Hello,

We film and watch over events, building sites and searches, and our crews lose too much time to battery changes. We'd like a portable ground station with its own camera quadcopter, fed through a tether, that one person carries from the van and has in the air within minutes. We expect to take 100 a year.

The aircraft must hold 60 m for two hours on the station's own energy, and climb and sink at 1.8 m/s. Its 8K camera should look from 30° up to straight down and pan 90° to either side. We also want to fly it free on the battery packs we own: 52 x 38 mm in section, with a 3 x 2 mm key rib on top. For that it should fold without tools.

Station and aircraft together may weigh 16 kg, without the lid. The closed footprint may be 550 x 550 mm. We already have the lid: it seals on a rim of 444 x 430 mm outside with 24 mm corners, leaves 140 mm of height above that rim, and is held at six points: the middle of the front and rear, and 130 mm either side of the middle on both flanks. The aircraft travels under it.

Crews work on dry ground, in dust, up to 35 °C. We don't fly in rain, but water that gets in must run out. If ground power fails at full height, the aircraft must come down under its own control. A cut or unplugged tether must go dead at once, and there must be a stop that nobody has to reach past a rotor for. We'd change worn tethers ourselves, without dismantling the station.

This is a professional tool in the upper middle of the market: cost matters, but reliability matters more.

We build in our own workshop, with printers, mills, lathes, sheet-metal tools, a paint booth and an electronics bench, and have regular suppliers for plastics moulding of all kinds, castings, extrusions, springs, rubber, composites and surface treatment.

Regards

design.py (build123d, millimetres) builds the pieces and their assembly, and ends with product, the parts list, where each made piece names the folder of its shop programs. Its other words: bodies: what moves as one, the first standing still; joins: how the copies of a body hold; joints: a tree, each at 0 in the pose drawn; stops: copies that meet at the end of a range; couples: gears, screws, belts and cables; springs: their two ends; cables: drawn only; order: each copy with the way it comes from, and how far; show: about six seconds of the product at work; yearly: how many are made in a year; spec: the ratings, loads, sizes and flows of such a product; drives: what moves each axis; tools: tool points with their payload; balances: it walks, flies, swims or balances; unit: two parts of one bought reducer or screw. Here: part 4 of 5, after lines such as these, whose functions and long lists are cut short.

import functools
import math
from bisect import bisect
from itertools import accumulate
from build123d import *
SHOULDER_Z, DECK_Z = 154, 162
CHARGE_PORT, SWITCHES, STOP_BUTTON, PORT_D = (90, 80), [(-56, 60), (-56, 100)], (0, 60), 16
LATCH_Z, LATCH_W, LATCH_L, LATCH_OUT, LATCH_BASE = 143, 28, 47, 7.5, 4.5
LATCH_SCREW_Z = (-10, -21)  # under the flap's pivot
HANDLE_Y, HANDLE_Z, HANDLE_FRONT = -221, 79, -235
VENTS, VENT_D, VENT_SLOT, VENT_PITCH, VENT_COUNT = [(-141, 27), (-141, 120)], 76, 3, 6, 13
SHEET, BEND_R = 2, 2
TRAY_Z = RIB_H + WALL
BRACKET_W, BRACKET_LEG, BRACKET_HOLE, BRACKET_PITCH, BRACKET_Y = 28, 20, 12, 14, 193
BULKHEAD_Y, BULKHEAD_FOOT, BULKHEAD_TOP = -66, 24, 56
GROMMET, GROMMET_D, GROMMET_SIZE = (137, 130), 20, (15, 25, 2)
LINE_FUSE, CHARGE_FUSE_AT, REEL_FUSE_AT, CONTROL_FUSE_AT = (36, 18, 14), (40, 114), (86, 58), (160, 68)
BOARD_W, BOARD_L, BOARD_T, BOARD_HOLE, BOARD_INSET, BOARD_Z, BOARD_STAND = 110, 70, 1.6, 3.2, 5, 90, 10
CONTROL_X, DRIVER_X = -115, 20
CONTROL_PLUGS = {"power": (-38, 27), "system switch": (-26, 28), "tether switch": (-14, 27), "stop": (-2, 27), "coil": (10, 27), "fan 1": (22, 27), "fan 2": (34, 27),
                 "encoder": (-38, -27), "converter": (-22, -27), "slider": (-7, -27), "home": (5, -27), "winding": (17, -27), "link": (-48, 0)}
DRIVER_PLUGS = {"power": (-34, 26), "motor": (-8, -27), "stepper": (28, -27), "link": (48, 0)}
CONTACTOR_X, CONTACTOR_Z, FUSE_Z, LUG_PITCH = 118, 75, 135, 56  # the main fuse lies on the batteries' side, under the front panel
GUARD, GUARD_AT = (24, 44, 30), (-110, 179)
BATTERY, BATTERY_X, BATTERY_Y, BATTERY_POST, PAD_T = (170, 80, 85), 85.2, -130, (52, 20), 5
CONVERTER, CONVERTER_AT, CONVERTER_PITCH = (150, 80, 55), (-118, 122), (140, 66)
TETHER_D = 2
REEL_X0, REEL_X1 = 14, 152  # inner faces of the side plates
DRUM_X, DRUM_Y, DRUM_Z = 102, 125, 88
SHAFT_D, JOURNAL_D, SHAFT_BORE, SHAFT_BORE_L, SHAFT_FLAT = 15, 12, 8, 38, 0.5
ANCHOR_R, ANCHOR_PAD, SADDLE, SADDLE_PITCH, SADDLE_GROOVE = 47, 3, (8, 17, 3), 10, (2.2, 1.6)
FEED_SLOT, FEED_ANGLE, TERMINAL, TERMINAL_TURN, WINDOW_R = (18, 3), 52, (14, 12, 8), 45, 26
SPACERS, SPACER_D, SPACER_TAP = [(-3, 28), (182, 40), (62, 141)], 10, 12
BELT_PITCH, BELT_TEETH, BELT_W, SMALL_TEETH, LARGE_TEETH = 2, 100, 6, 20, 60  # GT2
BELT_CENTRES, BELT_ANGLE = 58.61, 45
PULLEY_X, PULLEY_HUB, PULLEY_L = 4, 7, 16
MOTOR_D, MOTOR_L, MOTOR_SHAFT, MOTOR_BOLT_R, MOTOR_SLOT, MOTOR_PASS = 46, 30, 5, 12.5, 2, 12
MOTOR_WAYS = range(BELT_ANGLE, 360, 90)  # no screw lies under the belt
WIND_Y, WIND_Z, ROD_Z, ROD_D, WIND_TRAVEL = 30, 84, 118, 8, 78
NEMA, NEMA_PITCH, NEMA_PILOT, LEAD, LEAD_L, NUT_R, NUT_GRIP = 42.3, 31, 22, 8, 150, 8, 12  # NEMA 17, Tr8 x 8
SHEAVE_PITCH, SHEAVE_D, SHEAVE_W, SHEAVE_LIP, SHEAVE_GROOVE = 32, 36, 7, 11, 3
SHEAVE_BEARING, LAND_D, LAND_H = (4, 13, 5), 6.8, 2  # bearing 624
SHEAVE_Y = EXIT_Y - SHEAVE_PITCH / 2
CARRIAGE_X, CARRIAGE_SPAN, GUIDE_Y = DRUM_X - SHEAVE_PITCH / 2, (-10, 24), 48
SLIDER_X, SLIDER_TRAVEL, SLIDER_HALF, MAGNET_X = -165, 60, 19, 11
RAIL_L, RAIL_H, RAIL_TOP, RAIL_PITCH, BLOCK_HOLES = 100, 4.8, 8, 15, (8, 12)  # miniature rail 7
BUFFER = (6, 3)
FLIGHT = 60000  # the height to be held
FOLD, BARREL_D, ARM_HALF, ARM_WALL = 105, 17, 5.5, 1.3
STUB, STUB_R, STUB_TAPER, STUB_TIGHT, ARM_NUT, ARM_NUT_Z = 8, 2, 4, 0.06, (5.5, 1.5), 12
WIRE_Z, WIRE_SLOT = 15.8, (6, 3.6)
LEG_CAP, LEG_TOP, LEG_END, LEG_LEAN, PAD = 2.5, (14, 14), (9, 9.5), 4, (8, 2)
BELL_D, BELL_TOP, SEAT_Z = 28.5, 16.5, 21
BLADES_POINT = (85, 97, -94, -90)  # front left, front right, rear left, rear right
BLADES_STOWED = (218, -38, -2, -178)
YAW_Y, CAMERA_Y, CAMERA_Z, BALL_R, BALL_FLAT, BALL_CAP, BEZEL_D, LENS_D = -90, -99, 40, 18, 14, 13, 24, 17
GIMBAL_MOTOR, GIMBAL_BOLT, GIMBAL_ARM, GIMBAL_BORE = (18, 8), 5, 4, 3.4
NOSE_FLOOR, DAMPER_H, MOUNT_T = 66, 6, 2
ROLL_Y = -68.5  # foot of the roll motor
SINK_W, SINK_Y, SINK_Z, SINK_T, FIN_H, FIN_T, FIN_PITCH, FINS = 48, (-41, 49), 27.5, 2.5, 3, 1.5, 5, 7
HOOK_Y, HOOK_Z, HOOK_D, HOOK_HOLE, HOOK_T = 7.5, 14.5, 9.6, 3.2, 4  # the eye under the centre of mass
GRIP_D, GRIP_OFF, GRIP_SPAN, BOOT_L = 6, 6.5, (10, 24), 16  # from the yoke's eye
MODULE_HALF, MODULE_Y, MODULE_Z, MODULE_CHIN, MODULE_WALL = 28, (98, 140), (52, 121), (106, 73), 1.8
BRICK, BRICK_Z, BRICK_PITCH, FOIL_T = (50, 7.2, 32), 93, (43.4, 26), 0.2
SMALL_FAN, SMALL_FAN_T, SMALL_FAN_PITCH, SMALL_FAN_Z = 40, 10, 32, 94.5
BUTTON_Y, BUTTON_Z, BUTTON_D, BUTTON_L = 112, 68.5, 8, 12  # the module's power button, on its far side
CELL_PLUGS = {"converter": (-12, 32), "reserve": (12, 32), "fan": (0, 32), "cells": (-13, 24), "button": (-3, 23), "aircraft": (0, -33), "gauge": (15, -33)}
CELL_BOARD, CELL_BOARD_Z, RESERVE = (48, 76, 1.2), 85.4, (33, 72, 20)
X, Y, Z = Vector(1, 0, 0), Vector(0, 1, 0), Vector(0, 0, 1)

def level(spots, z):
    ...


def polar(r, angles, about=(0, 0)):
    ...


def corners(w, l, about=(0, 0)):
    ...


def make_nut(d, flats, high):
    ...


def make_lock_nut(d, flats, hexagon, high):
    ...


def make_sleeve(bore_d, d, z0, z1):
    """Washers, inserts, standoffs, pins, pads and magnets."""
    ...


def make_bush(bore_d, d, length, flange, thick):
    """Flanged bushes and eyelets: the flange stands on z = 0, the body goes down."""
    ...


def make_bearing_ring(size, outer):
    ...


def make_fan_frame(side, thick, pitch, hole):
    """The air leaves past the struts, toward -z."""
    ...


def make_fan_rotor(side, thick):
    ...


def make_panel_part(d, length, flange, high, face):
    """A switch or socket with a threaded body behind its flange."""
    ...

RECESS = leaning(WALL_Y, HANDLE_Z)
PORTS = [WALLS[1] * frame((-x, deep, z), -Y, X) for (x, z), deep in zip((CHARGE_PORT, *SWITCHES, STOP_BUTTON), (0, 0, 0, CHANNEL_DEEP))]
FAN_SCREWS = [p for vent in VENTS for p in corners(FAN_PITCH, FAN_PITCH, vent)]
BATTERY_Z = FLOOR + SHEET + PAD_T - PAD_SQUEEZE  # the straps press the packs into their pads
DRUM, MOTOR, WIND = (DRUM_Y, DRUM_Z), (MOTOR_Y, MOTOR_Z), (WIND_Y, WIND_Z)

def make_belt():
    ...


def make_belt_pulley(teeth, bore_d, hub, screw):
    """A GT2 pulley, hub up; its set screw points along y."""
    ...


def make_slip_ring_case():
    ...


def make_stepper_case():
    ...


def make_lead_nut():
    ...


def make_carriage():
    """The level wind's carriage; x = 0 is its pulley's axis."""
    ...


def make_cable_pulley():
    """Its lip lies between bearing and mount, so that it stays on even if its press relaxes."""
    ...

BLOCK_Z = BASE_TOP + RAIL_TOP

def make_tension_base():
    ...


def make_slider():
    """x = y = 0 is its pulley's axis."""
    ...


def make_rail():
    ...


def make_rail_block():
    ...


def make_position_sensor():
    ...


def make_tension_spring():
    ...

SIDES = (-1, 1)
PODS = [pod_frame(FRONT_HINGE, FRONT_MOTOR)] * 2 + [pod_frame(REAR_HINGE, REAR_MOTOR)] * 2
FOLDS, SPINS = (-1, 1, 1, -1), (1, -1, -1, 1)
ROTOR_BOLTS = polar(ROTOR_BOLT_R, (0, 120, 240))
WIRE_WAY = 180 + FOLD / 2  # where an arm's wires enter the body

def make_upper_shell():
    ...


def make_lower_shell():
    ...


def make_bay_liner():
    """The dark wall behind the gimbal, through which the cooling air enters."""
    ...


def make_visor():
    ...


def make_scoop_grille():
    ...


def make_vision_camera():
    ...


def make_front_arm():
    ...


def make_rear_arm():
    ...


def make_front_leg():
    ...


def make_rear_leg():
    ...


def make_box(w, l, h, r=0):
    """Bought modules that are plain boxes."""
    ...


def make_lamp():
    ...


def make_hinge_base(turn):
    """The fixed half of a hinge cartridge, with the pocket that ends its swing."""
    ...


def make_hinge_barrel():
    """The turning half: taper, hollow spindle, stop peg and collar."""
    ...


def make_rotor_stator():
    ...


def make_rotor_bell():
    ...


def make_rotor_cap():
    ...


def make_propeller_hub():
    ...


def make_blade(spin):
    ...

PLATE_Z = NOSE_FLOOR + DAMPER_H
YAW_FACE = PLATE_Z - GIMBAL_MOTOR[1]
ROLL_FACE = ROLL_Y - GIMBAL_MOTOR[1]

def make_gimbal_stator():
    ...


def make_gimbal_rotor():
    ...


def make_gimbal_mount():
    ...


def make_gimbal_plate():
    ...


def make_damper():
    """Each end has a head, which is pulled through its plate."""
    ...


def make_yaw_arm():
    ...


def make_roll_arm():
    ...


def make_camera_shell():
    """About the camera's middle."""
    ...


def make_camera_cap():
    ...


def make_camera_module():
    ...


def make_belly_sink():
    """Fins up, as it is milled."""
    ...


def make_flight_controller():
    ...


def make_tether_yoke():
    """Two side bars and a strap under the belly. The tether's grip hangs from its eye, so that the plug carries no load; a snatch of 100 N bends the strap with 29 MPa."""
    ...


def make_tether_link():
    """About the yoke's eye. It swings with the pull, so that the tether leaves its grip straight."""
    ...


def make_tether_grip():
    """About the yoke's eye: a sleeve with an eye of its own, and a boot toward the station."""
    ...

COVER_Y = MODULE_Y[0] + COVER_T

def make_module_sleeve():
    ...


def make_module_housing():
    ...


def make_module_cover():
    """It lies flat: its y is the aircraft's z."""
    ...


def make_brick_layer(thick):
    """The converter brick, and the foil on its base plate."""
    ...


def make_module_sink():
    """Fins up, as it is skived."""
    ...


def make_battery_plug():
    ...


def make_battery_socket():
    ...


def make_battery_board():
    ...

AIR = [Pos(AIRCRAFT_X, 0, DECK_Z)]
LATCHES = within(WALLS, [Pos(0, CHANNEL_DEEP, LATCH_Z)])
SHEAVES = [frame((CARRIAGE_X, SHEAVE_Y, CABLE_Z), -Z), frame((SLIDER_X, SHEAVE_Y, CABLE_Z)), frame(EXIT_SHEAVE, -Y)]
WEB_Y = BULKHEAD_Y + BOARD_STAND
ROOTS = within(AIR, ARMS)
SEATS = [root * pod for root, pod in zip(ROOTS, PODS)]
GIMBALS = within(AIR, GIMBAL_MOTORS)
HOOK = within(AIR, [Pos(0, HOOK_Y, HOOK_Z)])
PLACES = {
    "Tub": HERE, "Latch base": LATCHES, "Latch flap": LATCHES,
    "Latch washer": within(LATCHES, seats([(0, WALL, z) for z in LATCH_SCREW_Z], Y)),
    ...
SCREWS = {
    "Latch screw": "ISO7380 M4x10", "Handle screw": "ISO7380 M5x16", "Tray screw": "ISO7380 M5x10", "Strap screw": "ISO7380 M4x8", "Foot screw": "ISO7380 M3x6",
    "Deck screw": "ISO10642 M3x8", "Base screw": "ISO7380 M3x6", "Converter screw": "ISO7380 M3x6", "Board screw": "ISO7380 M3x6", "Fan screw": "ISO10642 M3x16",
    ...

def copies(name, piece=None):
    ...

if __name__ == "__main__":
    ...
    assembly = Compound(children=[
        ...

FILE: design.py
        *copies("Drum pulley", make_belt_pulley(LARGE_TEETH, JOURNAL_D, 22, 3)),  # Drum pulley
        *copies("Motor pulley", make_belt_pulley(SMALL_TEETH, MOTOR_SHAFT, 15, 3)),  # Motor pulley
        *copies("Belt", make_belt()),  # Belt
        *copies("Slip ring case", make_slip_ring_case()),  # Slip ring case
        *copies("Slip ring rotor", make_sleeve(0, SHAFT_BORE - 0.06, -9.5, 22)),  # Slip ring rotor
        *copies("Slip ring screw"),  # Slip ring screw
        *copies("Stepper", make_stepper_case()),  # Stepper
        *copies("Lead screw", make_sleeve(0, 8, -30, LEAD_L)),  # Lead screw
        *copies("Lead nut", make_lead_nut()),  # Lead nut
        *copies("Stepper screw"),  # Stepper screw
        *copies("Carriage", make_carriage()),  # Carriage
        *copies("Carriage screw"),  # Carriage screw
        *copies("Carriage nut", make_lock_nut(3, 5.5, 2.4, 4)),  # Carriage nut
        *copies("Rod bush", make_bush(ROD_D + 0.05, 10, 10, 15, 1)),  # Rod bush
        *copies("Cable pulley", make_cable_pulley()),  # Cable pulley
        *copies("Pulley bearing outer", make_bearing_ring(SHEAVE_BEARING, True)),  # Pulley bearing outer
        *copies("Pulley bearing inner", make_bearing_ring(SHEAVE_BEARING, False)),  # Pulley bearing inner
        *copies("Pulley insert", make_sleeve(4, 5, -6, 0)),  # Pulley insert
        *copies("Pulley screw"),  # Pulley screw
        *copies("Tension base", make_tension_base()),  # Tension base
        *copies("Rail", make_rail()),  # Rail
        *copies("Rail block", make_rail_block()),  # Rail block
        *copies("Rail insert", make_sleeve(2, 3, -4, 0)),  # Rail insert
        *copies("Rail screw"),  # Rail screw
        *copies("Slider", make_slider()),  # Slider
        *copies("Slider screw"),  # Slider screw
        *copies("Slider magnet", make_sleeve(0, 6, 0, 3)),  # Slider magnet
        *copies("Buffer", make_sleeve(0, BUFFER[0], -BUFFER[1], 0)),  # Buffer
        *copies("Position sensor", make_position_sensor()),  # Position sensor
        *copies("Sensor screw"),  # Sensor screw
        *copies("Tension spring", make_tension_spring()),  # Tension spring
        *copies("Upper shell", make_upper_shell()),  # Upper shell
        *copies("Lower shell", make_lower_shell()),  # Lower shell
        *copies("Bay liner", make_bay_liner()),  # Bay liner
        *copies("Visor", make_visor()),  # Visor
        *copies("Scoop grille", make_scoop_grille()),  # Scoop grille
        *copies("Tether yoke", make_tether_yoke()),  # Tether yoke
        *copies("Shell screw"),  # Shell screw
        *copies("Yoke screw"),  # Yoke screw
        *copies("Vision camera", make_vision_camera()),  # Vision camera
        *copies("Satellite receiver", make_box(25, 25, 7)),  # Satellite receiver
        *copies("Belly sink", make_belly_sink()),  # Belly sink
        *copies("Belly screw"),  # Belly screw
        *copies("Flight controller", make_flight_controller()),  # Flight controller
        *copies("Controller screw"),  # Controller screw
        *copies("Battery socket", make_battery_socket()),  # Battery socket
        *copies("Socket screw"),  # Socket screw
        *copies("Front arm", make_front_arm()),  # Front arm
        *copies("Rear arm", make_rear_arm()),  # Rear arm
        *copies("Left hinge base", make_hinge_base(1)),  # Left hinge base
        *copies("Left hinge barrel", make_hinge_barrel()),  # Left hinge barrel
        *copies("Right hinge base", make_hinge_base(-1)),  # Right hinge base
        *copies("Right hinge barrel", make_hinge_barrel()),  # Right hinge barrel
        *copies("Hinge screw"),  # Hinge screw
        *copies("Arm screw"),  # Arm screw
        *copies("Arm nut", make_nut(3, *ARM_NUT)),  # Arm nut
        *copies("Rotor stator", make_rotor_stator()),  # Rotor stator
        *copies("Rotor bell", make_rotor_bell()),  # Rotor bell
        *copies("Rotor cap", make_rotor_cap()),  # Rotor cap
        *copies("Rotor screw"),  # Rotor screw
        *copies("Left propeller hub", make_propeller_hub()),  # Left propeller hub
        *copies("Left blade", make_blade(-1)),  # Left blade
        *copies("Right propeller hub", make_propeller_hub()),  # Right propeller hub
        *copies("Right blade", make_blade(1)),  # Right blade
        *copies("Propeller screw"),  # Propeller screw
        *copies("Front lamp", make_lamp()),  # Front lamp
        *copies("Rear lamp", make_lamp()),  # Rear lamp
        *copies("Front leg", make_front_leg()),  # Front leg
        *copies("Rear leg", make_rear_leg()),  # Rear leg
        *copies("Leg screw"),  # Leg screw
        *copies("Leg pad", make_sleeve(0, PAD[0], -PAD[1], 0)),  # Leg pad
        *copies("Antenna", make_box(0.9, 6, 50)),  # Antenna
        *copies("Gimbal mount", make_gimbal_mount()),  # Gimbal mount
        *copies("Mount screw"),  # Mount screw
        *copies("Damper", make_damper()),  # Damper
        *copies("Gimbal plate", make_gimbal_plate()),  # Gimbal plate
        *copies("Gimbal bush", make_bush(2.6, GIMBAL_BORE, MOUNT_T, 4.6, 0.5)),  # Gimbal bush
        *copies("Gimbal stator", make_gimbal_stator()),  # Gimbal stator
        *copies("Gimbal rotor", make_gimbal_rotor()),  # Gimbal rotor
        *copies("Gimbal screw"),  # Gimbal screw
        *copies("Yaw arm", make_yaw_arm()),  # Yaw arm
        *copies("Roll arm", make_roll_arm()),  # Roll arm
        *copies("Camera shell", make_camera_shell()),  # Camera shell
        *copies("Camera module", make_camera_module()),  # Camera module
        *copies("Camera cap", make_camera_cap()),  # Camera cap
        *copies("Module sleeve", make_module_sleeve()),  # Module sleeve
        *copies("Module cover", make_module_cover()),  # Module cover
        *copies("Module housing", make_module_housing()),  # Module housing
        *copies("Battery plug", make_battery_plug()),  # Battery plug
        *copies("Plug screw"),  # Plug screw
        *copies("Reserve pack", make_box(*RESERVE, 3)),  # Reserve pack
        *copies("Battery board", make_battery_board()),  # Battery board
        *copies("Converter brick", make_brick_layer(BRICK[1])),  # Converter brick
        *copies("Thermal foil", make_brick_layer(FOIL_T)),  # Thermal foil
        *copies("Module sink", make_module_sink()),  # Module sink
        *copies("Sink screw"),  # Sink screw
        *copies("Cover screw"),  # Cover screw
        *copies("Sleeve screw"),  # Sleeve screw
        *copies("Module fan frame", make_fan_frame(SMALL_FAN, SMALL_FAN_T, SMALL_FAN_PITCH, 2.3)),  # Module fan frame
        *copies("Module fan rotor", make_fan_rotor(SMALL_FAN, SMALL_FAN_T)),  # Module fan rotor
        *copies("Module fan screw"),  # Module fan screw
        *copies("Module button", make_panel_part(BUTTON_D, BUTTON_L, 10, 1.5, 6)),  # Module button
        *copies("Tether socket", make_bush(5, 8, 8, 11, 1.5)),  # Tether socket
        *copies("Socket nut", make_nut(8, 10, 2)),  # Socket nut
        *copies("Tether plug", make_bush(TETHER_D, 5, 6, 9, 14)),  # Tether plug
        *copies("Tether link", make_tether_link()),  # Tether link
        *copies("Tether grip", make_tether_grip()),  # Tether grip
    ])


# ================================================================ product
def every(*names):
    return [f"{name}-{k + 1}" for name in names for k in range(len(PLACES[name]))]


def some(name, numbers):
    return [f"{name}-{k}" for k in numbers]


def share(name, k, count):
    """The k-th lot of count copies."""
    return some(name, range(k * count + 1, (k + 1) * count + 1))


def place_of(copy):
    name, _, k = copy.rpartition("-")
    return PLACES[name][int(k) - 1]


def xyz(v):
    return [round(c, 3) + 0.0 for c in v]


def spot(place, x=0, y=0, z=0):
    return xyz((place * Pos(x, y, z)).position)


def air(x, y, z):
    return spot(AIR[0], x, y, z)


def made(name, material, finish):
    return {name: {"folder": name.lower().replace(" ", "_"), "material": material, "finish": finish}}


def bought(name, sold_as, material, finish, grams, threads=(), **more):
    return {name: {"bought": sold_as, "material": material, "finish": finish, "grams": grams, **({"threads": list(threads)} if threads else {}), **more}}


def tapped(d, starts, way, depth, male=False, pitch=None):
    pitch = pitch or {1.6: 0.35, 2: 0.4, 2.5: 0.45, 3: 0.5, 4: 0.7}[d]
    return [{"male": male, "d": d, "pitch": pitch, "from": xyz(p), "to": xyz(Vector(p) + way * depth)} for p in starts]


ORIGIN = [(0, 0, 0)]
ALU, BLACK, DARK, ORANGE, GREY = "aluminium 5052-H32", "#1b1c1e paint", "#2a2b2d plastic", "#f2560f paint", "#55565a paint"
STEPPER, ROTOR_MOTOR = "lead screw stepper motor 17 x 34, Tr8 x 8, 150 long, 1.3 A", "brushless outrunner motor 2412, 900 KV, 13.2 V 10 A, 18 A peak"
REEL_MOTOR, GIMBAL_UNIT = "brushless outrunner motor 4114, 100 KV, 24 V 2.5 A 55 W, 3.5 A for 30 s, rear shaft 5", "brushless gimbal motor 1504, hollow shaft, Hall sensors, 12 V 0.8 A"
LATCH, SLIP, RAIL = "twist latch 28 x 47, stainless, hinged, 400 N", "capsule slip ring 22, two ways, 440 V 2 A, 400 rpm", "profile rail and carriage miniature 7, standard, stainless, 100 long"
DECK_FAN, MODULE_FAN = "axial fan with brushless motor, 80 x 80 x 25, 12 V 2 W, IP55", "axial fan with brushless motor, 40 x 40 x 10, 12 V (to 13.8) 2 W, 4.5 l/s"
GIMBAL_SPOTS = [(s * GIMBAL_BOLT, 0) for s in SIDES]

PIECES = {
    **made("Tub", "HDPE", "#232426 plastic"), **made("Handle base", "PA12", DARK), **made("Handle", "PA12", DARK), **made("Backing plate", ALU, "aluminium"),
    **made("Tray", ALU, "black anodised"), **made("Bulkhead", ALU, "black anodised"), **made("Deck bracket", ALU, "black anodised"),
    **made("Battery cradle", ALU, "black anodised"), **made("Battery strap", ALU, "black anodised"), **made("Battery pad", "foam", "black foam"),
    **made("Front panel", ALU, "#2c2d30 paint"), **made("Rear panel", ALU, "#38383a paint"), **made("Label", "PET", "white plastic"),
    **made("Surround", "PA12", "#d9d23a plastic"), **made("Exit cup", "PA12", "black plastic"),
    **made("Control board", "FR4", "green"), **made("Driver board", "FR4", "green"), **made("Battery board", "FR4", "green"),
    **made("Left plate", "aluminium 6061-T6", "aluminium"), **made("Right plate", "aluminium 6061-T6", "aluminium"), **made("Reel spacer", "aluminium 6061-T6", "aluminium"),
    **made("Drum shaft", "stainless steel 303", "stainless steel"), **made("Drum flange", "PA12", "black plastic"), **made("Drum core", "aluminium 6061-T6", "aluminium"),
    **made("Carriage", "PA12", "grey plastic"), **made("Cable pulley", "acetal (POM)", "white plastic"), **made("Tension base", "PA12", "grey plastic"), **made("Slider", "PA12", "grey plastic"),
    **made("Tension spring", "spring steel", "zinc steel"),
    **made("Upper shell", "PA12", ORANGE), **made("Lower shell", "PA12", ORANGE), **made("Bay liner", "PA12", "black plastic"), **made("Visor", "PA12", DARK),
    **made("Scoop grille", "PA12", "black plastic"), **made("Tether yoke", "PA12", "black plastic"), **made("Belly sink", "aluminium 6061-T6", "aluminium"),
    **made("Front arm", "PA12", BLACK), **made("Rear arm", "PA12", BLACK), **made("Front leg", "PA12", BLACK), **made("Rear leg", "PA12", BLACK),
    **made("Gimbal mount", ALU, "black anodised"), **made("Gimbal plate", ALU, "black anodised"),
    **made("Yaw arm", "PA12", GREY), **made("Roll arm", "PA12", GREY), **made("Camera shell", "PA12", GREY), **made("Camera cap", "PA12", GREY),
    **made("Module sleeve", "PA12", ORANGE), **made("Module cover", ALU, "black anodised"), **made("Module housing", "PA12", "#3c3c3e plastic"), **made("Module sink", "aluminium 6063-T6", "aluminium"),
    **{name: {"bought": size} for name, size in SCREWS.items()},
    **{name: {"bought": SCREWS[name], "finish": "blackened steel"} for name in ("Propeller screw", "Yoke screw", "Leg screw", "Gimbal screw", "Hinge screw", "Mount screw", "Fan screw", "Module fan screw")},
    **{name: {"bought": size} for name, size in {
        "Handle insert": "INSERT M5x7", "Tray nut": "CLINCH M5", "Tray washer": "ISO7089 M5", "Strap nut": "CLINCH M4", "Foot nut": "CLINCH M3", "Deck nut": "CLINCH M3", "Base standoff": "STANDOFF M3x8",
        "Standoff": "STANDOFF M3x10", "Latch washer": "ISO7089 M4", "Fan nut": "ISO10511 M3", "Carriage nut": "ISO10511 M3", "Fuse nut": "CLINCH M3", "Tie nut": "ISO10511 M4",
        "Set screw": "ISO4026 M3x5", "Arm nut": "ISO4035 M3", "Anchor insert": "INSERT M3x4", "Pulley insert": "INSERT M4x6", "Rail insert": "INSERT M2x4", "Slider magnet": "MAGNET 6x3",
        "Buffer": "FOOT 6x3", "Leg pad": "FOOT 8x2", "Drum bearing outer": "BEARING 6001", "Drum bearing inner": "BEARING 6001", "Pulley bearing outer": "BEARING 624", "Pulley bearing inner": "BEARING 624"}.items()},
    **bought("Latch base", LATCH, "stainless steel 304", "blackened steel", 22, tapped(4, [(0, 0, z) for z in LATCH_SCREW_Z], -Y, LATCH_BASE)),
    **bought("Latch flap", LATCH, "stainless steel 304", "blackened steel", 32),
    **bought("Handle pin", "slotted spring pin ISO 8752 5 x 28", "spring steel", "blackened steel", 2.6), **bought("Drum pin", "slotted spring pin ISO 8752 3 x 26", "spring steel", "blackened steel", 0.9),
    **bought("Core pin", "slotted spring pin ISO 8752 3 x 8", "spring steel", "blackened steel", 0.3),
    **bought("Charge socket", "sealed panel socket M16 x 1 for walls to 6 mm, two female contacts, 30 V 10 A, with gasket and cap", "zinc", "black plastic", 16, tapped(PORT_D, ORIGIN, -Z, 16, True, 1)),
    **bought("Stop button", "emergency stop switch 16 mm, mushroom head 29, latching, one opening contact, 36 V 3 A, IP65", "PA6", "#c8161d plastic", 18, tapped(PORT_D, ORIGIN, -Z, 15, True, 1)),
    **bought("Fan filter", "fan filter 80 x 80, framed water-repellent stainless mesh", "stainless steel 304", "blackened steel", 7),
    **bought("Panel nut", "panel nut M16 x 1", "brass C360", "nickel", 2.8, tapped(PORT_D, ORIGIN, Z, 3, pitch=1)),
    **bought("Switch", "latching push-button switch 16 mm, flat, 36 V 3 A, IP65", "aluminium 6061-T6", "black anodised", 14, tapped(PORT_D, ORIGIN, -Z, 15, True, 1)),
    **bought("Converter", "isolated DC-DC converter 24 V to 400 V 600 W, potted, IP67, with heat sink, bleed resistor and thermal cut-out", "aluminium 6063-T6", "black anodised", 720),
    **bought("Line guard", "insulation monitor 500 V DC, potted, with a 2 A fuse in each pole, trips under 200 kohm", "PBT-GF30", "grey plastic", 70),
    **bought("Contactor", "DC contactor 48 V 50 A, coil 12 V 2 W", "PBT-GF30", "black plastic", 95), **bought("Fuse holder", "MIDI fuse holder with fuse 32 V 40 A", "PA6-GF30", "red plastic", 30),
    **bought("Grommet", "rubber grommet for a 20 mm hole, 20 x 15, 2 mm panel", "rubber", "black rubber", 2),
    **{k: v for name, amps in (("Charge", 10), ("Reel", 7.5), ("Control", 3)) for k, v in bought(f"{name} fuse", f"self-adhesive in-line holder with blade fuse 32 V {amps} A", "PA6", "red plastic", 12).items()},
    **bought("Cable clip", "self-adhesive cable clip 10 x 6, nylon", "PA6", "black plastic", 0.6),
    **bought("Battery", "lithium-ion battery pack 6S 22.2 V 14 Ah with protection board and thermistor", "PVC", "#27508c plastic", 1750),
    **bought("Eyelet", "ceramic eyelet 4 x 8 x 6, flanged, polished", "ceramic", "#d9c3c8 plastic", 1.3),
    **bought("Fan frame", DECK_FAN, "PBT-GF30", "black plastic", 43), **bought("Fan rotor", DECK_FAN, "PBT-GF30", "black plastic", 30),
    **bought("Guide rod", "linear shaft 8 h6 x 138, hardened and ground, ends tapped M4", "hardened shaft steel", "ground steel", 52, tapped(4, [(0, 0, 0), (0, 0, REEL_X1 - REEL_X0 - SPACER_TAP)], Z, SPACER_TAP)),
    **bought("Tether winding", "tether cable 2 mm, 65 m, two cores 26 AWG with aramid, FEP for 200 C, 600 V", "copper", "#303030 plastic", 293),
    **bought("Tether anchor", "serrated cable saddle for 2 mm cable, two M3 holes, 150 N", "stainless steel 304", "stainless steel", 2.5),
    **bought("Tether terminal", "self-adhesive covered lever terminal, two poles, 600 V 4 A", "PA6", "#e07a1f plastic", 2),
    **bought("Winding sensor", "infrared temperature sensor, self-adhesive, to 200 C, 3.3 V", "PA6", "black plastic", 2),
    **bought("Home sensor", "reflective optical proximity sensor, self-adhesive, 5 mm range, 3.3 V", "PA6", "black plastic", 2),
    **bought("Shaft bush", "cable bush 3.6 x 5, nylon", "PA6", "black plastic", 0.1), **bought("Gimbal bush", "cable bush 2.6 x 3.4, nylon", "PA6", "black plastic", 0.1),
    **bought("Tie sleeve", "round spacer 4.3 x 8 x 80", "aluminium 6061-T6", "aluminium", 7.7),
    **bought("Encoder ring", "magnetic encoder ring 41, bore 15", "mild steel S235", "blackened steel", 105, tapped(3, [(0, SHAFT_D / 2, 14)], Y, 5)),
    **bought("Encoder reader", "absolute magnetic encoder read head, 16384 steps, counts turns without power, SSI, 3.3 V", "zinc", "zinc", 32),
    **bought("Reel motor stator", REEL_MOTOR, "copper", "black anodised", 95, tapped(3, level(polar(MOTOR_BOLT_R, MOTOR_WAYS), 0), Z, 5)), **bought("Reel motor rotor", REEL_MOTOR, "mild steel S235", "grey anodised", 55),
    **bought("Drum pulley", "GT2 belt pulley with one set screw, 60 teeth, 12 mm bore", "aluminium 6061-T6", "aluminium", 30, tapped(3, [(0, JOURNAL_D / 2, -PULLEY_HUB / 2)], Y, 5)),
    **bought("Motor pulley", "GT2 belt pulley with one set screw, 20 teeth, 5 mm bore", "aluminium 6061-T6", "aluminium", 6, tapped(3, [(0, MOTOR_SHAFT / 2, -PULLEY_HUB / 2)], Y, 5)),
    **bought("Belt", "timing belt round-tooth 2 mm, 6 wide, endless, 200 long, 100 teeth", "rubber", "black rubber", 1.5, flexible=True),
    **bought("Slip ring case", SLIP, "PC", "black plastic", 22), **bought("Slip ring rotor", SLIP, "PC", "black plastic", 4),
    **bought("Stepper", STEPPER, "aluminium A380", "black paint", 214, tapped(3, level(corners(NEMA_PITCH, NEMA_PITCH), 0), -Z, 4.5)),
    **bought("Lead screw", STEPPER, "stainless steel 304", "steel", 51, tapped(8, [(0, 0, 3)], Z, LEAD_L - 3, True, 2)),
    **bought("Lead nut", STEPPER, "brass C360", "brass", 14, tapped(8, [(0, 0, -3.5)], Z, 15, pitch=2)),
    **bought("Rod bush", "bronze sleeve bearing with collar, 8 x 10 x 11", "phosphor bronze", "bronze", 3.5),
    **bought("Rail", RAIL, "stainless steel 420", "ground steel", 22), **bought("Rail block", RAIL, "stainless steel 420", "ground steel", 10, tapped(2, level(corners(*BLOCK_HOLES), RAIL_TOP), -Z, 2.7)),
    **bought("Position sensor", "magnetic linear position sensor, 64 mm range, 3.3 V", "PA6", "black plastic", 18),
    **bought("Vision camera", "vision sensor camera module 9 mm, 3.3 V", "PC", "#101418 plastic", 1),
    **bought("Satellite receiver", "GNSS receiver module 25 x 25 with patch antenna and compass, 5 V", "ceramic", "#c9b79a plastic", 14),
    **bought("Flight controller", "flight controller with four 20 A speed controllers, gimbal driver, video radio and keyed sockets, 13.2 V", "FR4", "#14401e plastic", 48),
    **bought("Battery socket", "blade battery connector socket, 8 ways, 40 A, 80 A for 1 s, with screw ears", "PBT-GF30", "black plastic", 3), **bought("Battery plug", "blade battery connector plug, 8 ways, 40 A, 80 A for 1 s, with screw ears", "PBT-GF30", "black plastic", 3),
    **{name: entry for hand in ("Left", "Right") for name, entry in {
        **bought(f"{hand} hinge base", f"detent torque hinge cartridge 10 x 16, hollow spindle, square taper 8, 105 degrees, 0.6 N m, {hand.lower()} hand", "stainless steel 304", "blackened steel", 3.5),
        **bought(f"{hand} hinge barrel", f"detent torque hinge cartridge 10 x 16, hollow spindle, square taper 8, 105 degrees, 0.6 N m, {hand.lower()} hand", "stainless steel 304", "blackened steel", 4.5),
        **bought(f"{hand} propeller hub", f"folding propeller 229 x 100, two blades, {hand.lower()} hand", "PA6-GF30", DARK, 2.5),
        **bought(f"{hand} blade", f"folding propeller 229 x 100, two blades, {hand.lower()} hand", "PA6-GF30", DARK, 3.5)}.items()},
    **bought("Rotor stator", ROTOR_MOTOR, "aluminium 7075-T6", "#a3161a paint", 32, tapped(2.5, level(ROTOR_BOLTS, 0), Z, 3.5)), **bought("Rotor bell", ROTOR_MOTOR, "mild steel S235", BLACK, 20),
    **bought("Rotor cap", ROTOR_MOTOR, "aluminium 7075-T6", "#a3161a paint", 5, tapped(3, [(0, 0, SEAT_Z + 3)], -Z, 6)),
    **bought("Front lamp", "LED navigation lamp, red, 5 V 0.3 W", "PC", "#ff2a1a plastic", 0.8), **bought("Rear lamp", "LED status lamp, yellow, 5 V 0.3 W", "PC", "#e8cf3a plastic", 0.8),
    **bought("Antenna", "strip antenna 2.4 GHz, 50 x 6", "FR4", "black plastic", 1), **bought("Damper", "rubber ball damper 7 x 6 for gimbals", "silicone", "black rubber", 0.3),
    **bought("Gimbal stator", GIMBAL_UNIT, "aluminium 6061-T6", GREY, 7, tapped(1.6, level(GIMBAL_SPOTS, 0), Z, 2.5)),
    **bought("Gimbal rotor", GIMBAL_UNIT, "aluminium 6061-T6", GREY, 5, tapped(1.6, level(GIMBAL_SPOTS, GIMBAL_MOTOR[1]), -Z, 2.5)),
    **bought("Camera module", "8K camera module with lens and inertial sensor, 5 V 2 W", "glass", "#141a24 plastic", 22),
    **bought("Reserve pack", "lithium polymer pack 3S 11.1 V 1300 mAh 60 C with protection and balancing board and thermistor", "PVC", "#8a8d92 plastic", 105),
    **bought("Converter brick", "isolated DC-DC converter brick 400 V to 13.2 V 550 W, regulated, with input fuse and filter", "aluminium 6061-T6", "aluminium", 42),
    **bought("Module fan frame", MODULE_FAN, "PBT-GF30", "black plastic", 9), **bought("Module fan rotor", MODULE_FAN, "PBT-GF30", "black plastic", 6),
    **bought("Module button", "momentary push-button switch 8 mm, flat, 24 V 0.1 A", "aluminium 6061-T6", "black anodised", 2, tapped(BUTTON_D, ORIGIN, -Z, 8, True, 0.5)),
    **bought("Tether socket", "push-pull panel socket M8, two poles, 500 V 3 A", "brass C360", "black anodised", 4, tapped(8, ORIGIN, -Z, 8, True, 0.5)),
    **bought("Socket nut", "panel nut M8 x 0.5", "brass C360", "nickel", 0.6, tapped(8, ORIGIN, Z, 2, pitch=0.5)),
    **bought("Tether plug", "push-pull cable plug, two poles, 500 V 3 A", "brass C360", "black anodised", 6),
    **bought("Tether grip", "cable grip with eye and rubber boot for 2 mm cable, crimped on its aramid, 100 N", "aluminium 6061-T6", "black anodised", 1.8),
    **bought("Tether link", "snap link 15.5 x 10, wire 1.5, 200 N", "stainless steel 304", "blackened steel", 0.5),
    **bought("Thermal foil", "graphite thermal pad 50 x 32 x 0.2, punched for the brick", "graphite", "#3a3a3a plastic", 0.5),
}

# ---------------------------------------------------------------- what moves
CORNERS = ("front left", "front right", "rear left", "rear right")
HAND = [("Right", 1), ("Left", 1), ("Left", 2), ("Right", 2)]  # each corner's cartridge and propeller
LIMB = [("Front", 1), ("Front", 2), ("Rear", 1), ("Rear", 2)]
PULLEYS = ("guide pulley", "slider pulley", "exit pulley")


def handed(piece, k):
    return f"{HAND[k][0]} {piece}-{HAND[k][1]}"


def limb(piece, k):
    return f"{LIMB[k][0]} {piece}-{LIMB[k][1]}"


def blades(k):
    return share(f"{HAND[k][0]} blade", HAND[k][1] - 1, 2)


def pulley_axle(k):
    return [f"{name}-{k}" for name in ("Pulley bearing inner", "Pulley insert", "Pulley screw")]


BODIES = {
    "frame": ["Tub-1"], "handle": ["Handle-1"], **{f"latch {k}": [f"Latch flap-{k}"] for k in range(1, 7)}, **{f"fan {k}": [f"Fan rotor-{k}"] for k in (1, 2)},
    "drum": every("Drum shaft", "Drum flange", "Drum core", "Tether winding", "Tether anchor", "Anchor insert", "Anchor screw", "Tether terminal",
                  "Shaft bush", "Drum pin", "Core pin", "Tie sleeve", "Tie screw", "Tie nut", "Encoder ring", "Drum pulley", "Drum bearing inner", "Slip ring rotor") + some("Set screw", (1, 2)),
    "drum motor": ["Reel motor rotor-1", "Motor pulley-1", "Set screw-3"], "lead screw": ["Lead screw-1"],
    "carriage": every("Carriage", "Lead nut", "Carriage screw", "Carriage nut") + ["Rod bush-1", "Rod bush-2", "Eyelet-2"] + pulley_axle(1),
    "slider": every("Slider", "Rail block", "Slider screw", "Slider magnet") + pulley_axle(2),
    **{name: [f"Cable pulley-{k}", f"Pulley bearing outer-{k}"] for k, name in enumerate(PULLEYS, 1)},
    "aircraft": every("Upper shell", "Lower shell", "Bay liner", "Visor", "Scoop grille", "Tether yoke", "Shell screw", "Yoke screw", "Vision camera", "Satellite receiver", "Belly sink", "Belly screw", "Flight controller",
                      "Controller screw", "Battery socket", "Left hinge base", "Right hinge base", "Hinge screw", "Gimbal mount", "Mount screw", "Damper", "Gimbal plate", "Gimbal bush", "Module sleeve", "Module cover", "Module housing",
                      "Battery plug", "Reserve pack", "Battery board", "Converter brick", "Module sink", "Sink screw", "Cover screw", "Sleeve screw", "Module fan frame", "Module fan screw", "Tether socket", "Socket nut",
                      "Module button", "Thermal foil", "Tether plug", "Socket screw", "Plug screw") + ["Gimbal stator-1"] + some("Gimbal screw", (1, 2)),
    "module fan": ["Module fan rotor-1"], "tether grip": every("Tether link", "Tether grip"),
    "yaw arm": ["Yaw arm-1", "Gimbal rotor-1", "Gimbal stator-2"] + some("Gimbal screw", (3, 4, 5, 6)),
    "roll arm": ["Roll arm-1", "Gimbal rotor-2", "Gimbal stator-3"] + some("Gimbal screw", (7, 8, 9, 10)),
    "camera": every("Camera shell", "Camera module", "Camera cap") + ["Gimbal rotor-3"] + some("Gimbal screw", (11, 12)),
    **{f"{c} arm": [limb("arm", k), limb("leg", k), limb("lamp", k), handed("hinge barrel", k), f"Arm nut-{k + 1}", f"Arm screw-{k + 1}", f"Rotor stator-{k + 1}", f"Leg pad-{k + 1}", *share("Rotor screw", k, 3), *share("Leg screw", k, 2), *[f"Antenna-{k + 1}"] * (k < 2)]
       for k, c in enumerate(CORNERS)},
    **{f"{c} rotor": [f"Rotor bell-{k + 1}", f"Rotor cap-{k + 1}", handed("propeller hub", k), f"Propeller screw-{k + 1}"] for k, c in enumerate(CORNERS)},
    **{f"{c} blade {j}": [blade] for k, c in enumerate(CORNERS) for j, blade in enumerate(blades(k), 1)},
}


def joint(name, on, moves, at, axis, span=None, kind="hinge", **more):
    return {"name": name, "type": kind, "on": on, "moves": moves, "at": xyz(at), "axis": xyz(axis), **({"range": list(span)} if span else {}), **more}


def axis_of(name, on, copy, **more):
    """A hinge about the z of that copy, which moves the body of the same name."""
    place = place_of(copy)
    return joint(name, on, name, place.position, Plane(place).z_dir, **more)


def stowed(k):
    """Rotor k with its blades turned clear of the body, before its arm folds."""
    return {f"{CORNERS[k]} rotor": SPINS[k] * (BLADES_STOWED[k] - BLADES_POINT[k])}


DRUM_TURNS = 199  # 62.1 m; seven turns stay on the core
STOWED = {**stowed(2), **stowed(3)}
JOINTS = [
    # Drum and level wind follow the tether through the controller, which keeps the slider near a quarter of its stroke.
    # The flight controller is set to climb and sink at 1.8 m/s at most, which the reel follows on its innermost layer.
    joint("flight", "frame", "aircraft", air(0, 0, 0), Z, (0, FLIGHT), "slide", loose=True),
    joint("drum", "frame", "drum", (DRUM_X, *DRUM), -X, (0, DRUM_TURNS * 360)),
    axis_of("drum motor", "frame", "Reel motor rotor-1"),
    joint("level wind", "frame", "carriage", (CARRIAGE_X, *WIND), X, (-WIND_TRAVEL / 2, WIND_TRAVEL / 2), "slide"),
    axis_of("lead screw", "frame", "Lead screw-1"),
    joint("tension", "frame", "slider", (SLIDER_X, SHEAVE_Y, BLOCK_Z), X, (0, SLIDER_TRAVEL), "slide"),
    *[axis_of(name, on, f"Cable pulley-{k}") for k, (name, on) in enumerate(zip(PULLEYS, ("carriage", "slider", "frame")), 1)],
    *[axis_of(f"fan {k}", "frame", f"Fan rotor-{k}") for k in (1, 2)], axis_of("module fan", "aircraft", "Module fan rotor-1"),
    joint("tether grip", "aircraft", "tether grip", HOOK[0].position, X, slack=True),
    joint("handle", "frame", "handle", spot(RECESS, 0, HANDLE_Y, HANDLE_Z), -X, (0, 90), holds_by="hand"),
    *[joint(f"latch {k}", "frame", f"latch {k}", spot(place, y=-LATCH_OUT), -Plane(place).x_dir, (0, 180), holds_by="hand") for k, place in enumerate(LATCHES, 1)],
    # A rotor's reaction, 0.18 N m at most, works to fold its arm; the cartridge's detent holds 0.6.
    *[joint(f"{c} arm", "aircraft", f"{c} arm", ROOTS[k].position, Z * FOLDS[k], (0, FOLD), holds_by=[handed("hinge base", k), handed("hinge barrel", k)],
            after={**STOWED, "rear left arm": FOLD, "rear right arm": FOLD, **stowed(0), **stowed(1)} if k < 2 else STOWED) for k, c in enumerate(CORNERS)],
    *[joint(f"{c} rotor", f"{c} arm", f"{c} rotor", SEATS[k].position, Z * SPINS[k]) for k, c in enumerate(CORNERS)],
    *[joint(f"{c} blade {j}", f"{c} rotor", f"{c} blade {j}", place_of(blade).position, Z * s, (0, 180), slack=True) for k, c in enumerate(CORNERS) for j, (blade, s) in enumerate(zip(blades(k), SIDES), 1)],
    joint("gimbal yaw", "aircraft", "yaw arm", GIMBALS[0].position, Z, (-90, 90)),
    joint("gimbal roll", "yaw arm", "roll arm", GIMBALS[1].position, Y, (-35, 35)),
    joint("gimbal pitch", "roll arm", "camera", GIMBALS[2].position, -X, (-90, 30)),
]

DRIVES = [
    # 0.0955 N m/A x 3 x 0.95: 0.54 N m at 2 A, and 0.95 at the driver's limit of 3.5 A, which holds 20 N on the innermost layer. It has no brake, so that a dead reel can't snatch the aircraft.
    {"joint": "drum", "by": ["Reel motor stator-1", "Reel motor rotor-1"], "rated": 0.5, "peak": 0.95, "speed": 2280},
    {"joint": "level wind", "by": ["Stepper-1", "Lead screw-1"], "rated": 40, "peak": 60, "speed": 30},
    *[{"joint": f"{c} rotor", "by": [f"Rotor stator-{k}", f"Rotor bell-{k}"], "rated": 0.1, "peak": 0.18, "speed": 51000} for k, c in enumerate(CORNERS, 1)],
    *[{"joint": f"gimbal {name}", "by": [f"Gimbal stator-{k}", f"Gimbal rotor-{k}"], "rated": 0.012, "peak": 0.02, "speed": 200} for k, name in enumerate(("yaw", "roll", "pitch"), 1)],
    *[{"joint": f"fan {k}", "by": [f"Fan frame-{k}", f"Fan rotor-{k}"], "rated": 0.003, "peak": 0.005, "speed": 18000} for k in (1, 2)],
    {"joint": "module fan", "by": ["Module fan frame-1", "Module fan rotor-1"], "rated": 0.0008, "peak": 0.0012, "speed": 60000},
]


def joined(how, hosts, parts):
    """Each part to its host: one for all, or one for each."""
    return [[part, host, how] for part, host in zip(parts, [hosts] * len(parts) if isinstance(hosts, str) else hosts)]


JOINS = [
    *joined("press", "Handle base-1", every("Handle pin", "Handle insert")),
    *joined("press", "Tray-1", every("Tray nut", "Strap nut", "Base standoff") + some("Foot nut", range(1, 5)) + some("Standoff", range(1, 7))),
    *joined("press", "Bulkhead-1", every("Fuse nut") + some("Deck nut", range(1, 7)) + some("Standoff", range(7, 17))),
    *joined("press", some("Deck bracket", (1, 1, 2, 2, 3, 3, 4, 4, 1, 2)), some("Foot nut", range(5, 13)) + some("Deck nut", (7, 8))),
    *joined("glue", "Bulkhead-1", every("Charge fuse", "Reel fuse", "Control fuse")), *joined("glue", ["Left plate-1", "Deck bracket-2", "Deck bracket-2"], every("Cable clip")),
    *joined("glue", ["Tray-1", "Left plate-1", "Drum flange-1"], every("Winding sensor", "Home sensor", "Tether terminal")),
    ["Grommet-1", "Bulkhead-1", "snap"], *joined("glue", "Battery cradle-1", every("Battery pad")),
    ["Label-1", "Front panel-1", "glue"], *joined("glue", "Rear panel-1", ["Surround-1", "Exit cup-1"]), *joined("glue", ["Exit cup-1", "Carriage-1"], every("Eyelet")),
    *joined("press", ["Left plate-1", "Right plate-1"], every("Drum bearing outer")), *joined("press", "Drum shaft-1", every("Drum bearing inner", "Drum pin")), ["Slip ring rotor-1", "Drum shaft-1", "glue"],
    *joined("press", "Drum flange-1", every("Anchor insert")), *joined("glue", ["Carriage-1", "Carriage-1", "Right plate-1"], every("Rod bush")),
    ["Core pin-1", "Drum core-1", "press"], ["Core pin-1", "Drum flange-1", "press"],
    ["Drum pin-1", "Drum flange-1", "press"], ["Shaft bush-1", "Drum shaft-1", "press"], ["Gimbal bush-1", "Gimbal plate-1", "press"],
    *joined("press", every("Cable pulley"), every("Pulley bearing outer")), *joined("press", ["Carriage-1", "Slider-1", "Tension base-1"], every("Pulley insert")),
    *joined("press", "Tension base-1", every("Rail insert")), *joined("glue", ["Tension base-1", "Tension base-1", "Left plate-1", "Right plate-1"], every("Buffer")), ["Slider magnet-1", "Slider-1", "glue"],
    *joined("glue", "Upper shell-1", every("Visor", "Scoop grille", "Satellite receiver") + some("Vision camera", range(3, 7))), *joined("glue", "Visor-1", some("Vision camera", (1, 2))),
    *joined("glue", "Lower shell-1", every("Bay liner") + some("Vision camera", (7, 8))),
    *[j for k in range(4) for j in ([limb("lamp", k), limb("arm", k), "glue"], [f"Leg pad-{k + 1}", limb("leg", k), "glue"])],
    *joined("glue", every("Front leg"), every("Antenna")), *joined("snap", "Gimbal mount-1", every("Damper")), *joined("snap", "Gimbal plate-1", every("Damper")),
    *joined("glue", "Camera shell-1", every("Camera module", "Camera cap")),
    ["Reserve pack-1", "Module sleeve-1", "glue"], ["Tether grip-1", "Tether link-1", "linked"], ["Module sleeve-1", "Upper shell-1", "snap"], ["Tether plug-1", "Tether socket-1", "press"],
]


# ---------------------------------------------------------------- order of assembly
def put(parts, way=None, travel=40, **more):
    return {"put": [parts] if isinstance(parts, str) else list(parts), **({"from": xyz(way), "travel": travel} if way is not None else {}), **more}


def drive(parts, travel=25, sign=1):
    """Screws, nuts and the like, each along its own axis; those that come the same way go in one step."""
    ways = {}
    for part in parts:
        ways.setdefault(tuple(xyz(Plane(place_of(part)).z_dir * sign)), []).append(part)
    return [put(same, way, travel) for way, same in ways.items()]


def group(name, steps, way=None, travel=60, **more):
    return [{"group": name, "steps": steps}, put("@" + name, way, travel, **more)]

def pulley_steps(k):
    way = Plane(SHEAVES[k - 1]).z_dir
    return [*drive([f"Pulley insert-{k}"], 10), *group(f"pulley {k}", [put(f"Cable pulley-{k}"), put([f"Pulley bearing outer-{k}", f"Pulley bearing inner-{k}"], way, 12)], way, 10), *drive([f"Pulley screw-{k}"], 12)]


def arm_steps(k):
    out, n = Plane(ROOTS[k]).x_dir, k + 1
    leg_steps = [put(limb("leg", k)), put(f"Leg pad-{n}", -Z, 10), *[put(f"Antenna-{n}", Z, 60)] * (k < 2)]
    steps = [put(limb("arm", k)), put(f"Arm nut-{n}", path=[[0, 0, 2.2], xyz(out * -15)]), put([f"Rotor stator-{n}", f"Rotor bell-{n}", f"Rotor cap-{n}"], Z), *drive(share("Rotor screw", k, 3)), put(limb("lamp", k), out, 10),
             *group(f"leg {n}", leg_steps, -Z, 20), *drive(share("Leg screw", k, 2), 10), put([handed("propeller hub", k), *blades(k)], Z, 20), *drive([f"Propeller screw-{n}"])]
    return [*group(f"arm {n}", steps, out.rotate(Axis.Z, FOLDS[k] * FOLD / 2), 40), put([handed("hinge base", k), handed("hinge barrel", k)], -Z, 30), *drive(share("Hinge screw", k, 2), 12), *drive([f"Arm screw-{n}"])]


def gimbal_motor(k, way):
    return put([f"Gimbal stator-{k}", f"Gimbal rotor-{k}"], way, 12)


INWARD = Plane(RECESS).y_dir
CASE_STEPS = [
    put("Tub-1"), *[put([f"Latch base-{k}", f"Latch flap-{k}"], -Plane(place).y_dir) for k, place in enumerate(LATCHES, 1)], *drive(every("Latch washer")), *drive(every("Latch screw")),
    *group("carrying handle", [put("Handle base-1"), *drive(every("Handle insert")), put("Handle-1", -INWARD), *drive(every("Handle pin"), 35, -1)], -INWARD),
    put("Backing plate-1", INWARD), *drive(every("Handle screw")), *drive(every("Charge socket", "Switch", "Stop button"), 35), *drive(every("Panel nut"), 30),
]
# The tether is a finished lead whose inner end has two crimp pins. It is threaded from outside, that end first, through eyelets, pulleys and flange; with the rear panel lifted,
# saddle and terminal are reached from above and through the left plate's window, so that it is changed with the reel in place.
DRUM_STEPS = [
    put("Drum shaft-1"), put("Shaft bush-1", Z, 10), *group("driven flange", [put("Drum flange-1"), *drive(every("Anchor insert", "Tether terminal"), 15)], -X, 100), put("Drum pin-1", Z, 90),
    put("Drum core-1", X, 110), put("Core pin-1", -Z, 30), put(every("Tie sleeve"), X, 100), put("Drum flange-2", X),
    *drive(every("Tie screw"), 110), *drive(every("Tie nut")), put("Tether winding-1", in_place="wound"), put("Tether anchor-1", -X, 15), *drive(every("Anchor screw")),
    put("Encoder ring-1", -X, 60), *drive(["Set screw-1"], 10),
]
# The endless belt doesn't pass the flanges of fitted pulleys. It is laid round the large one, the small one is hooked into its loop,
# and the three slide onto the shafts together, with the motor slid in along its slots.
BELT_STEPS = [put("Drum pulley-1"), put("Belt-1", in_place="wound"), put("Motor pulley-1", path=[[0, *polar(20, [BELT_ANGLE])[0]], [-20, 0, 0]])]
REEL_STEPS = [
    put("Left plate-1"), put(["Buffer-3", "Cable clip-1", "Home sensor-1"], X), put(["Drum bearing outer-1", "Drum bearing inner-1"], X), put("Encoder reader-1", X), *drive(every("Reader screw")),
    put(["Reel motor stator-1", "Reel motor rotor-1"], X), *drive(every("Reel motor screw")), put(["Stepper-1", "Lead screw-1", "Lead nut-1"], -X, 170), *drive(every("Stepper screw")),
    *group("level wind carriage", [put("Carriage-1"), *drive(["Rod bush-1", "Rod bush-2", "Eyelet-2"], 15), *pulley_steps(1)], X, 100), *drive(every("Carriage screw"), 90), *drive(every("Carriage nut"), 10),
    put("Guide rod-1", X, 150), put(every("Reel spacer"), X), *drive(share("Reel screw", 0, 4)), *group("wound drum", DRUM_STEPS, X, 180),
    *group("right side", [put("Right plate-1"), put("Buffer-4", -X), put(["Drum bearing outer-2", "Drum bearing inner-2"], -X)], X), *drive(share("Reel screw", 1, 4)), put("Rod bush-3", X),
    put(["Slip ring case-1", "Slip ring rotor-1"], X), *drive(every("Slip ring screw")), *group("belt drive", BELT_STEPS, -X), *drive(some("Set screw", (2, 3)), 8),
]
TENSIONER_STEPS = [
    put("Tension base-1"), *drive(every("Rail insert")), put(["Rail-1", "Rail block-1"], Z), *drive(every("Rail screw")),
    put("Slider-1", Z), *drive(every("Slider screw")), *drive(every("Slider magnet"), 30), put(some("Buffer", (1, 2)), Z), put("Position sensor-1", Z), *drive(every("Sensor screw")),
    *pulley_steps(3), put("Tension spring-1", -Y), *pulley_steps(2),
]
BULKHEAD_STEPS = [
    put("Bulkhead-1"), *drive(every("Fuse nut") + some("Deck nut", range(1, 7)), 10), *drive(some("Standoff", range(7, 17)), 15, -1), put(["Grommet-1", "Charge fuse-1"], -Y, 10),
    put(every("Control board", "Driver board", "Contactor", "Reel fuse", "Control fuse"), Y, 60), put("Fuse holder-1", -Y), *drive(every("Board screw")),
]
CHASSIS_STEPS = [
    put("Tray-1"), *drive(every("Tray nut", "Strap nut") + some("Foot nut", range(1, 5))), *drive(every("Base standoff") + some("Standoff", range(1, 7)), 15, -1), put("Winding sensor-1", Z),
    *group("tensioner", TENSIONER_STEPS, Z), *drive(every("Base screw")), put(every("Converter", "Line guard"), Z), *drive(every("Converter screw")), *group("reel", REEL_STEPS, Z), *drive(every("Reel foot screw")),
    *group("board wall", BULKHEAD_STEPS, -Y, 70),
    *[step for k in range(4) for step in group(f"bracket {k + 1}", [put(f"Deck bracket-{k + 1}"), *drive(share("Foot nut", k + 2, 2) + [f"Deck nut-{k + 7}"] * (k < 2), 10)], Z)],
    *drive(some("Cable clip", (2, 3))), *drive(every("Foot screw")), put("Battery cradle-1", Z), *drive(some("Strap screw", (1, 2))), put(every("Battery pad"), Z),
]
PANEL_STEPS = [
    put("Rear panel-1"), put("Surround-1", Z), *group("exit", [put("Exit cup-1"), *drive(["Eyelet-1"])], -Z), put(every("Fan filter"), -Z),
    *[put([f"Fan frame-{k}", f"Fan rotor-{k}"], -Z) for k in (1, 2)], *drive(every("Fan screw")),
    *[put(f"Fan nut-{k}", path=[[0, 0, -8], [-12 if x < VENTS[0][0] else 12, 0, 0], [0, 0, -30]]) for k, (x, y) in enumerate(FAN_SCREWS, 1)],
]
GIMBAL_STEPS = [
    put("Yaw arm-1"), gimbal_motor(1, Z), *drive(some("Gimbal screw", (3, 4)), 8), put("Gimbal mount-1", Z, 20), put(every("Damper"), Z, 15), put("Gimbal plate-1", Z, 15), put("Gimbal bush-1", Z, 10), *drive(some("Gimbal screw", (1, 2))),
    *group("camera head", [put("Roll arm-1"), gimbal_motor(2, Y), *drive(some("Gimbal screw", (7, 8)), 8), gimbal_motor(3, X), *drive(some("Gimbal screw", (9, 10))), put("Camera shell-1", X),
                           *drive(some("Gimbal screw", (11, 12)), 35), put("Camera module-1", -Y), put("Camera cap-1", X)], -Z), *drive(some("Gimbal screw", (5, 6))),
]
LOWER_STEPS = [
    put("Lower shell-1"), put(every("Bay liner", "Battery socket"), Z), *drive(every("Socket screw")), *drive(some("Vision camera", (7, 8))), *arm_steps(2), *arm_steps(3),
]
MODULE_STEPS = [
    put("Module cover-1"), put("Converter brick-1", Y), put("Thermal foil-1", Y), put("Module sink-1", Y), *drive(every("Sink screw")),
    *group("tail", [put("Module housing-1"), put(["Module fan frame-1", "Module fan rotor-1"], path=[[0, -10, 0], [0, 0, -3], [0, -40, 0]]), *drive(every("Module fan screw")),
                    *drive(every("Tether socket")), *drive(["Socket nut-1"], 10), *drive(every("Module button")), *drive(["Socket nut-2"], 12)], Y),
    *drive(every("Cover screw")), *group("pack", [put("Module sleeve-1"), put("Battery plug-1", -Y), *drive(every("Plug screw")), put("Reserve pack-1", Y, 120), put("Battery board-1", Y, 90)], -Y), *drive(every("Sleeve screw"), 40),
]
AIRCRAFT_STEPS = [
    put("Upper shell-1"), put("Satellite receiver-1", path=[[0, 0, -12], [0, 14, 0], [0, 0, -50]]), put("Scoop grille-1", path=[[0, 3, 0], [0, 0, -60]]), put("Visor-1", -Y), *drive(some("Vision camera", range(1, 7))),
    *arm_steps(0), *arm_steps(1), *group("gimbal", GIMBAL_STEPS, -Z), *drive(every("Mount screw"), 8), *group("lower body", LOWER_STEPS, -Z, 70), *drive(every("Shell screw"), 50),
    # The leads are threaded with bare crimp contacts, which then latch into their plugs. They hang 80 out of the open belly, and are plugged in there before its plate goes up.
    *group("belly", [put("Belly sink-1"), put("Flight controller-1", Z), *drive(every("Controller screw"))], -Z), *drive(every("Belly screw")), put("Tether yoke-1", -Z), *drive(every("Yoke screw"), 10),
    *group("air module", MODULE_STEPS, Y, 110), *drive(every("Tether plug"), 10), put("Tether grip-1", -Z, 20), put("Tether link-1", in_place="opened"),
]
ORDER = [
    *CASE_STEPS, *group("chassis", CHASSIS_STEPS, Z, 170), put(every("Tray washer"), -Z, 20), *drive(every("Tray screw")),
    put(every("Battery"), Z, 160), put(every("Battery strap"), Z, 160), *drive(some("Strap screw", range(3, 7))),
    *group("rear deck", PANEL_STEPS, Z), put("Front panel-1", Z), *drive(every("Deck screw")), put("Label-1", Z, 10), *group("whole aircraft", AIRCRAFT_STEPS, Z, 100),
]


def cable(d, colour, *stretches):
    """Straight runs with round corners. A stretch is a body and its corners; a corner's fourth figure is its radius."""
    path = [(body, Vector(*p[:3]), p[3] if len(p) > 3 else 3.5 * d) for body, *points in stretches for p in points]
    runs = [b[1] - a[1] for a, b in zip(path, path[1:])]
    through = [(*path[0][:2], runs[0])]
    for (body, p, r), a, b in zip(path[1:], runs, runs[1:]):
        reach = min(r * math.tan(math.radians(a.get_angle(b) / 2)), (p - through[-1][1]).length, b.length * 0.95)
        a, b, half = a.normalized(), b.normalized(), math.radians(a.get_angle(b) / 2)
        crown = [(p + (b - a).normalized() * (reach * math.tan(half / 2)), a + b)] if half > 0.5 else []
        through += [(body, q, way) for q, way in ((p - a * reach, a), *crown, (p + b * reach, b)) if (q - through[-1][1]).length > 0.3]
    through.append((*path[-1][:2], runs[-1]))
    return {"d": d, "finish": colour + " rubber", "through": [[body, xyz(p), xyz(way.normalized())] for body, p, way in through]}


def wire(d, colour, *points):
    return cable(d, colour, ("frame", *points))


def aboard(*points, body="aircraft", place=AIR[0]):
    return (body, *[(*spot(place, *p[:3]), *p[3:]) for p in points])


def plug(name, y, driver=False, aside=0):
    """The last corner of a cable, at y, and its end on a plug of the control or driver board."""
    u, v = (DRIVER_PLUGS if driver else CONTROL_PLUGS)[name]
    x = (DRIVER_X if driver else CONTROL_X) - u + aside
    return [(x, y, BOARD_Z + v), (x, WEB_Y + BOARD_T, BOARD_Z + v)]


def cell_plug(name, drop=6):
    u, v = CELL_PLUGS[name]
    x, y, z = -u, MODULE_Y[0] - CELL_BOARD[1] / 2 - 0.2 + v, CELL_BOARD_Z - CELL_BOARD[2]
    return [(x, y, z - drop), (x, y, z)]


def arm_wire(k, n, d, colour, *last):
    """Wire n of arm k's bundle, from the flight controller through the hinge and the hollow arm; last: its corners about the motor's seat."""
    (aside, lift), (reach, _, top) = BUNDLE[n], PODS[k].position
    way, x, z = Vector(*polar(1, [FOLDS[k] * WIRE_WAY])[0]), SIDES[k % 2] * 15.5 + aside, WIRE_Z + lift
    y = -25 - 2 * lift if k < 2 else 35 - 2 * lift
    inside = [(x, y, BOARD_TOP), (x, y, 38), (x, y - 20, 56), (x, y - 24, 76)] if k < 2 else [(x, y, BOARD_TOP), (x, y, 40 + lift), (x, 64, 40 + lift)]
    hinge = [tuple(way * r + way.cross(Z) * aside + Z * z) for r in (22 if k < 2 else 17, 9)]
    return cable(d, colour, aboard(*inside), aboard(*hinge, (0, aside, z), place=ROOTS[k]),
                 aboard((14, aside, z), (reach - 40, aside, top - 7 + lift), body=f"{CORNERS[k]} arm", place=ROOTS[k]), aboard(*last, body=f"{CORNERS[k]} arm", place=SEATS[k]))


def pair(d, apart, *points):
    """A red and a black lead aboard, that far to each side of the corners."""
    return [cable(d, colour, aboard(*[tuple(Vector(p) + Vector(apart) * s) for p in points])) for colour, s in (("red", 1), ("black", -1))]


def gimbal_lead(n, *stretches):
    """Lead n of the three multi-core leads that go down through the yaw motor: to pitch motor, camera and roll motor."""
    x = 0.8 * (n - 1)
    return cable(0.7, "black", aboard((3 + x, -29, BOARD_TOP), (3 + x, -29, 36), (3 + x, -50, 50), (x, -52, 80), (x, YAW_Y, 80), (x, YAW_Y, PLATE_Z - 1)),
                 aboard((x, YAW_Y, YAW_FACE - 7), (9 + x, YAW_Y + 6, YAW_FACE - 7), (9 + x, ROLL_Y - 4, 55), body="yaw arm"), *stretches)


def through_roll(x):
    """On through the roll motor and along the groove of its arm."""
    return [aboard((9 + x, ROLL_Y + 3, 52), (6 + x, ROLL_Y + 7.3, CAMERA_Z + 6), (x, ROLL_Y + 7.3, CAMERA_Z), body="yaw arm"),
            aboard((x, ROLL_FACE - 2.7, CAMERA_Z), (x, ROLL_FACE - 2.7, CAMERA_Z + 12 + x), (-10, ROLL_FACE - 2.7, CAMERA_Z + 10 + x), (-21, -84, CAMERA_Z + 8.5 + x), body="roll arm")]


BUNDLE = [(-1.35, 0.6), (0, 0.6), (1.35, 0.6), (-0.6, -0.7), (0.6, -0.7)]  # three phases, lamp, antenna
POST_Z, POST_Y, BOARD_TOP = BATTERY_Z + BATTERY[2] + 8, BATTERY_Y + BATTERY_POST[1], SINK_Z + 2.7
FUSE_Y, CONTACTOR_Y, STUD_LOW, STUD_HIGH = BULKHEAD_Y - 17, WEB_Y + 37, CONTACTOR_Z - 11, CONTACTOR_Z + 11
CONVERTER_Y = CONVERTER_AT[1] - CONVERTER[1] / 2
SHEAVE_R, LINE_Y, LOOSE_Z = SHEAVE_PITCH / 2, SHEAVE_Y - SHEAVE_PITCH / 2, DECK_Z + 1.2
GX, GZ = GROMMET
CLIPPED_X, CLIPPED_Y, CHARGE_Y = REEL_X0 + 5, BRACKET_Y + 5, BULKHEAD_Y - LINE_FUSE[1] / 2
INNER_POST = BATTERY_X - BATTERY_POST[0]
(CX, CZ), (RX, RZ), (KX, KZ), FUSE_END, BRANCH_Y = CHARGE_FUSE_AT, REEL_FUSE_AT, CONTROL_FUSE_AT, LINE_FUSE[0] / 2, BULKHEAD_Y + SHEET + LINE_FUSE[1] / 2
(GUARD_X, GUARD_Y), GUARD_Z = GUARD_AT, TRAY_Z + BOARD_STAND + GUARD[2] + 2.5
GRIP_Z, BRICK_Y, BRICK_LOW = HOOK_Z - GRIP_OFF, COVER_Y + BRICK[1] / 2, BRICK_Z - BRICK[2] / 2
SLOT_AT, SLOT_WAY = (Vector(*polar(r, [FEED_ANGLE - a])[0]) for r, a in ((ANCHOR_R, 0), (FEED_SLOT[0] / 2 - 1, 90)))
CHARGE_END, *SWITCH_ENDS = (spot(port, z=-length) for port, length in zip(PORTS, (16, 26, 26, 22)))
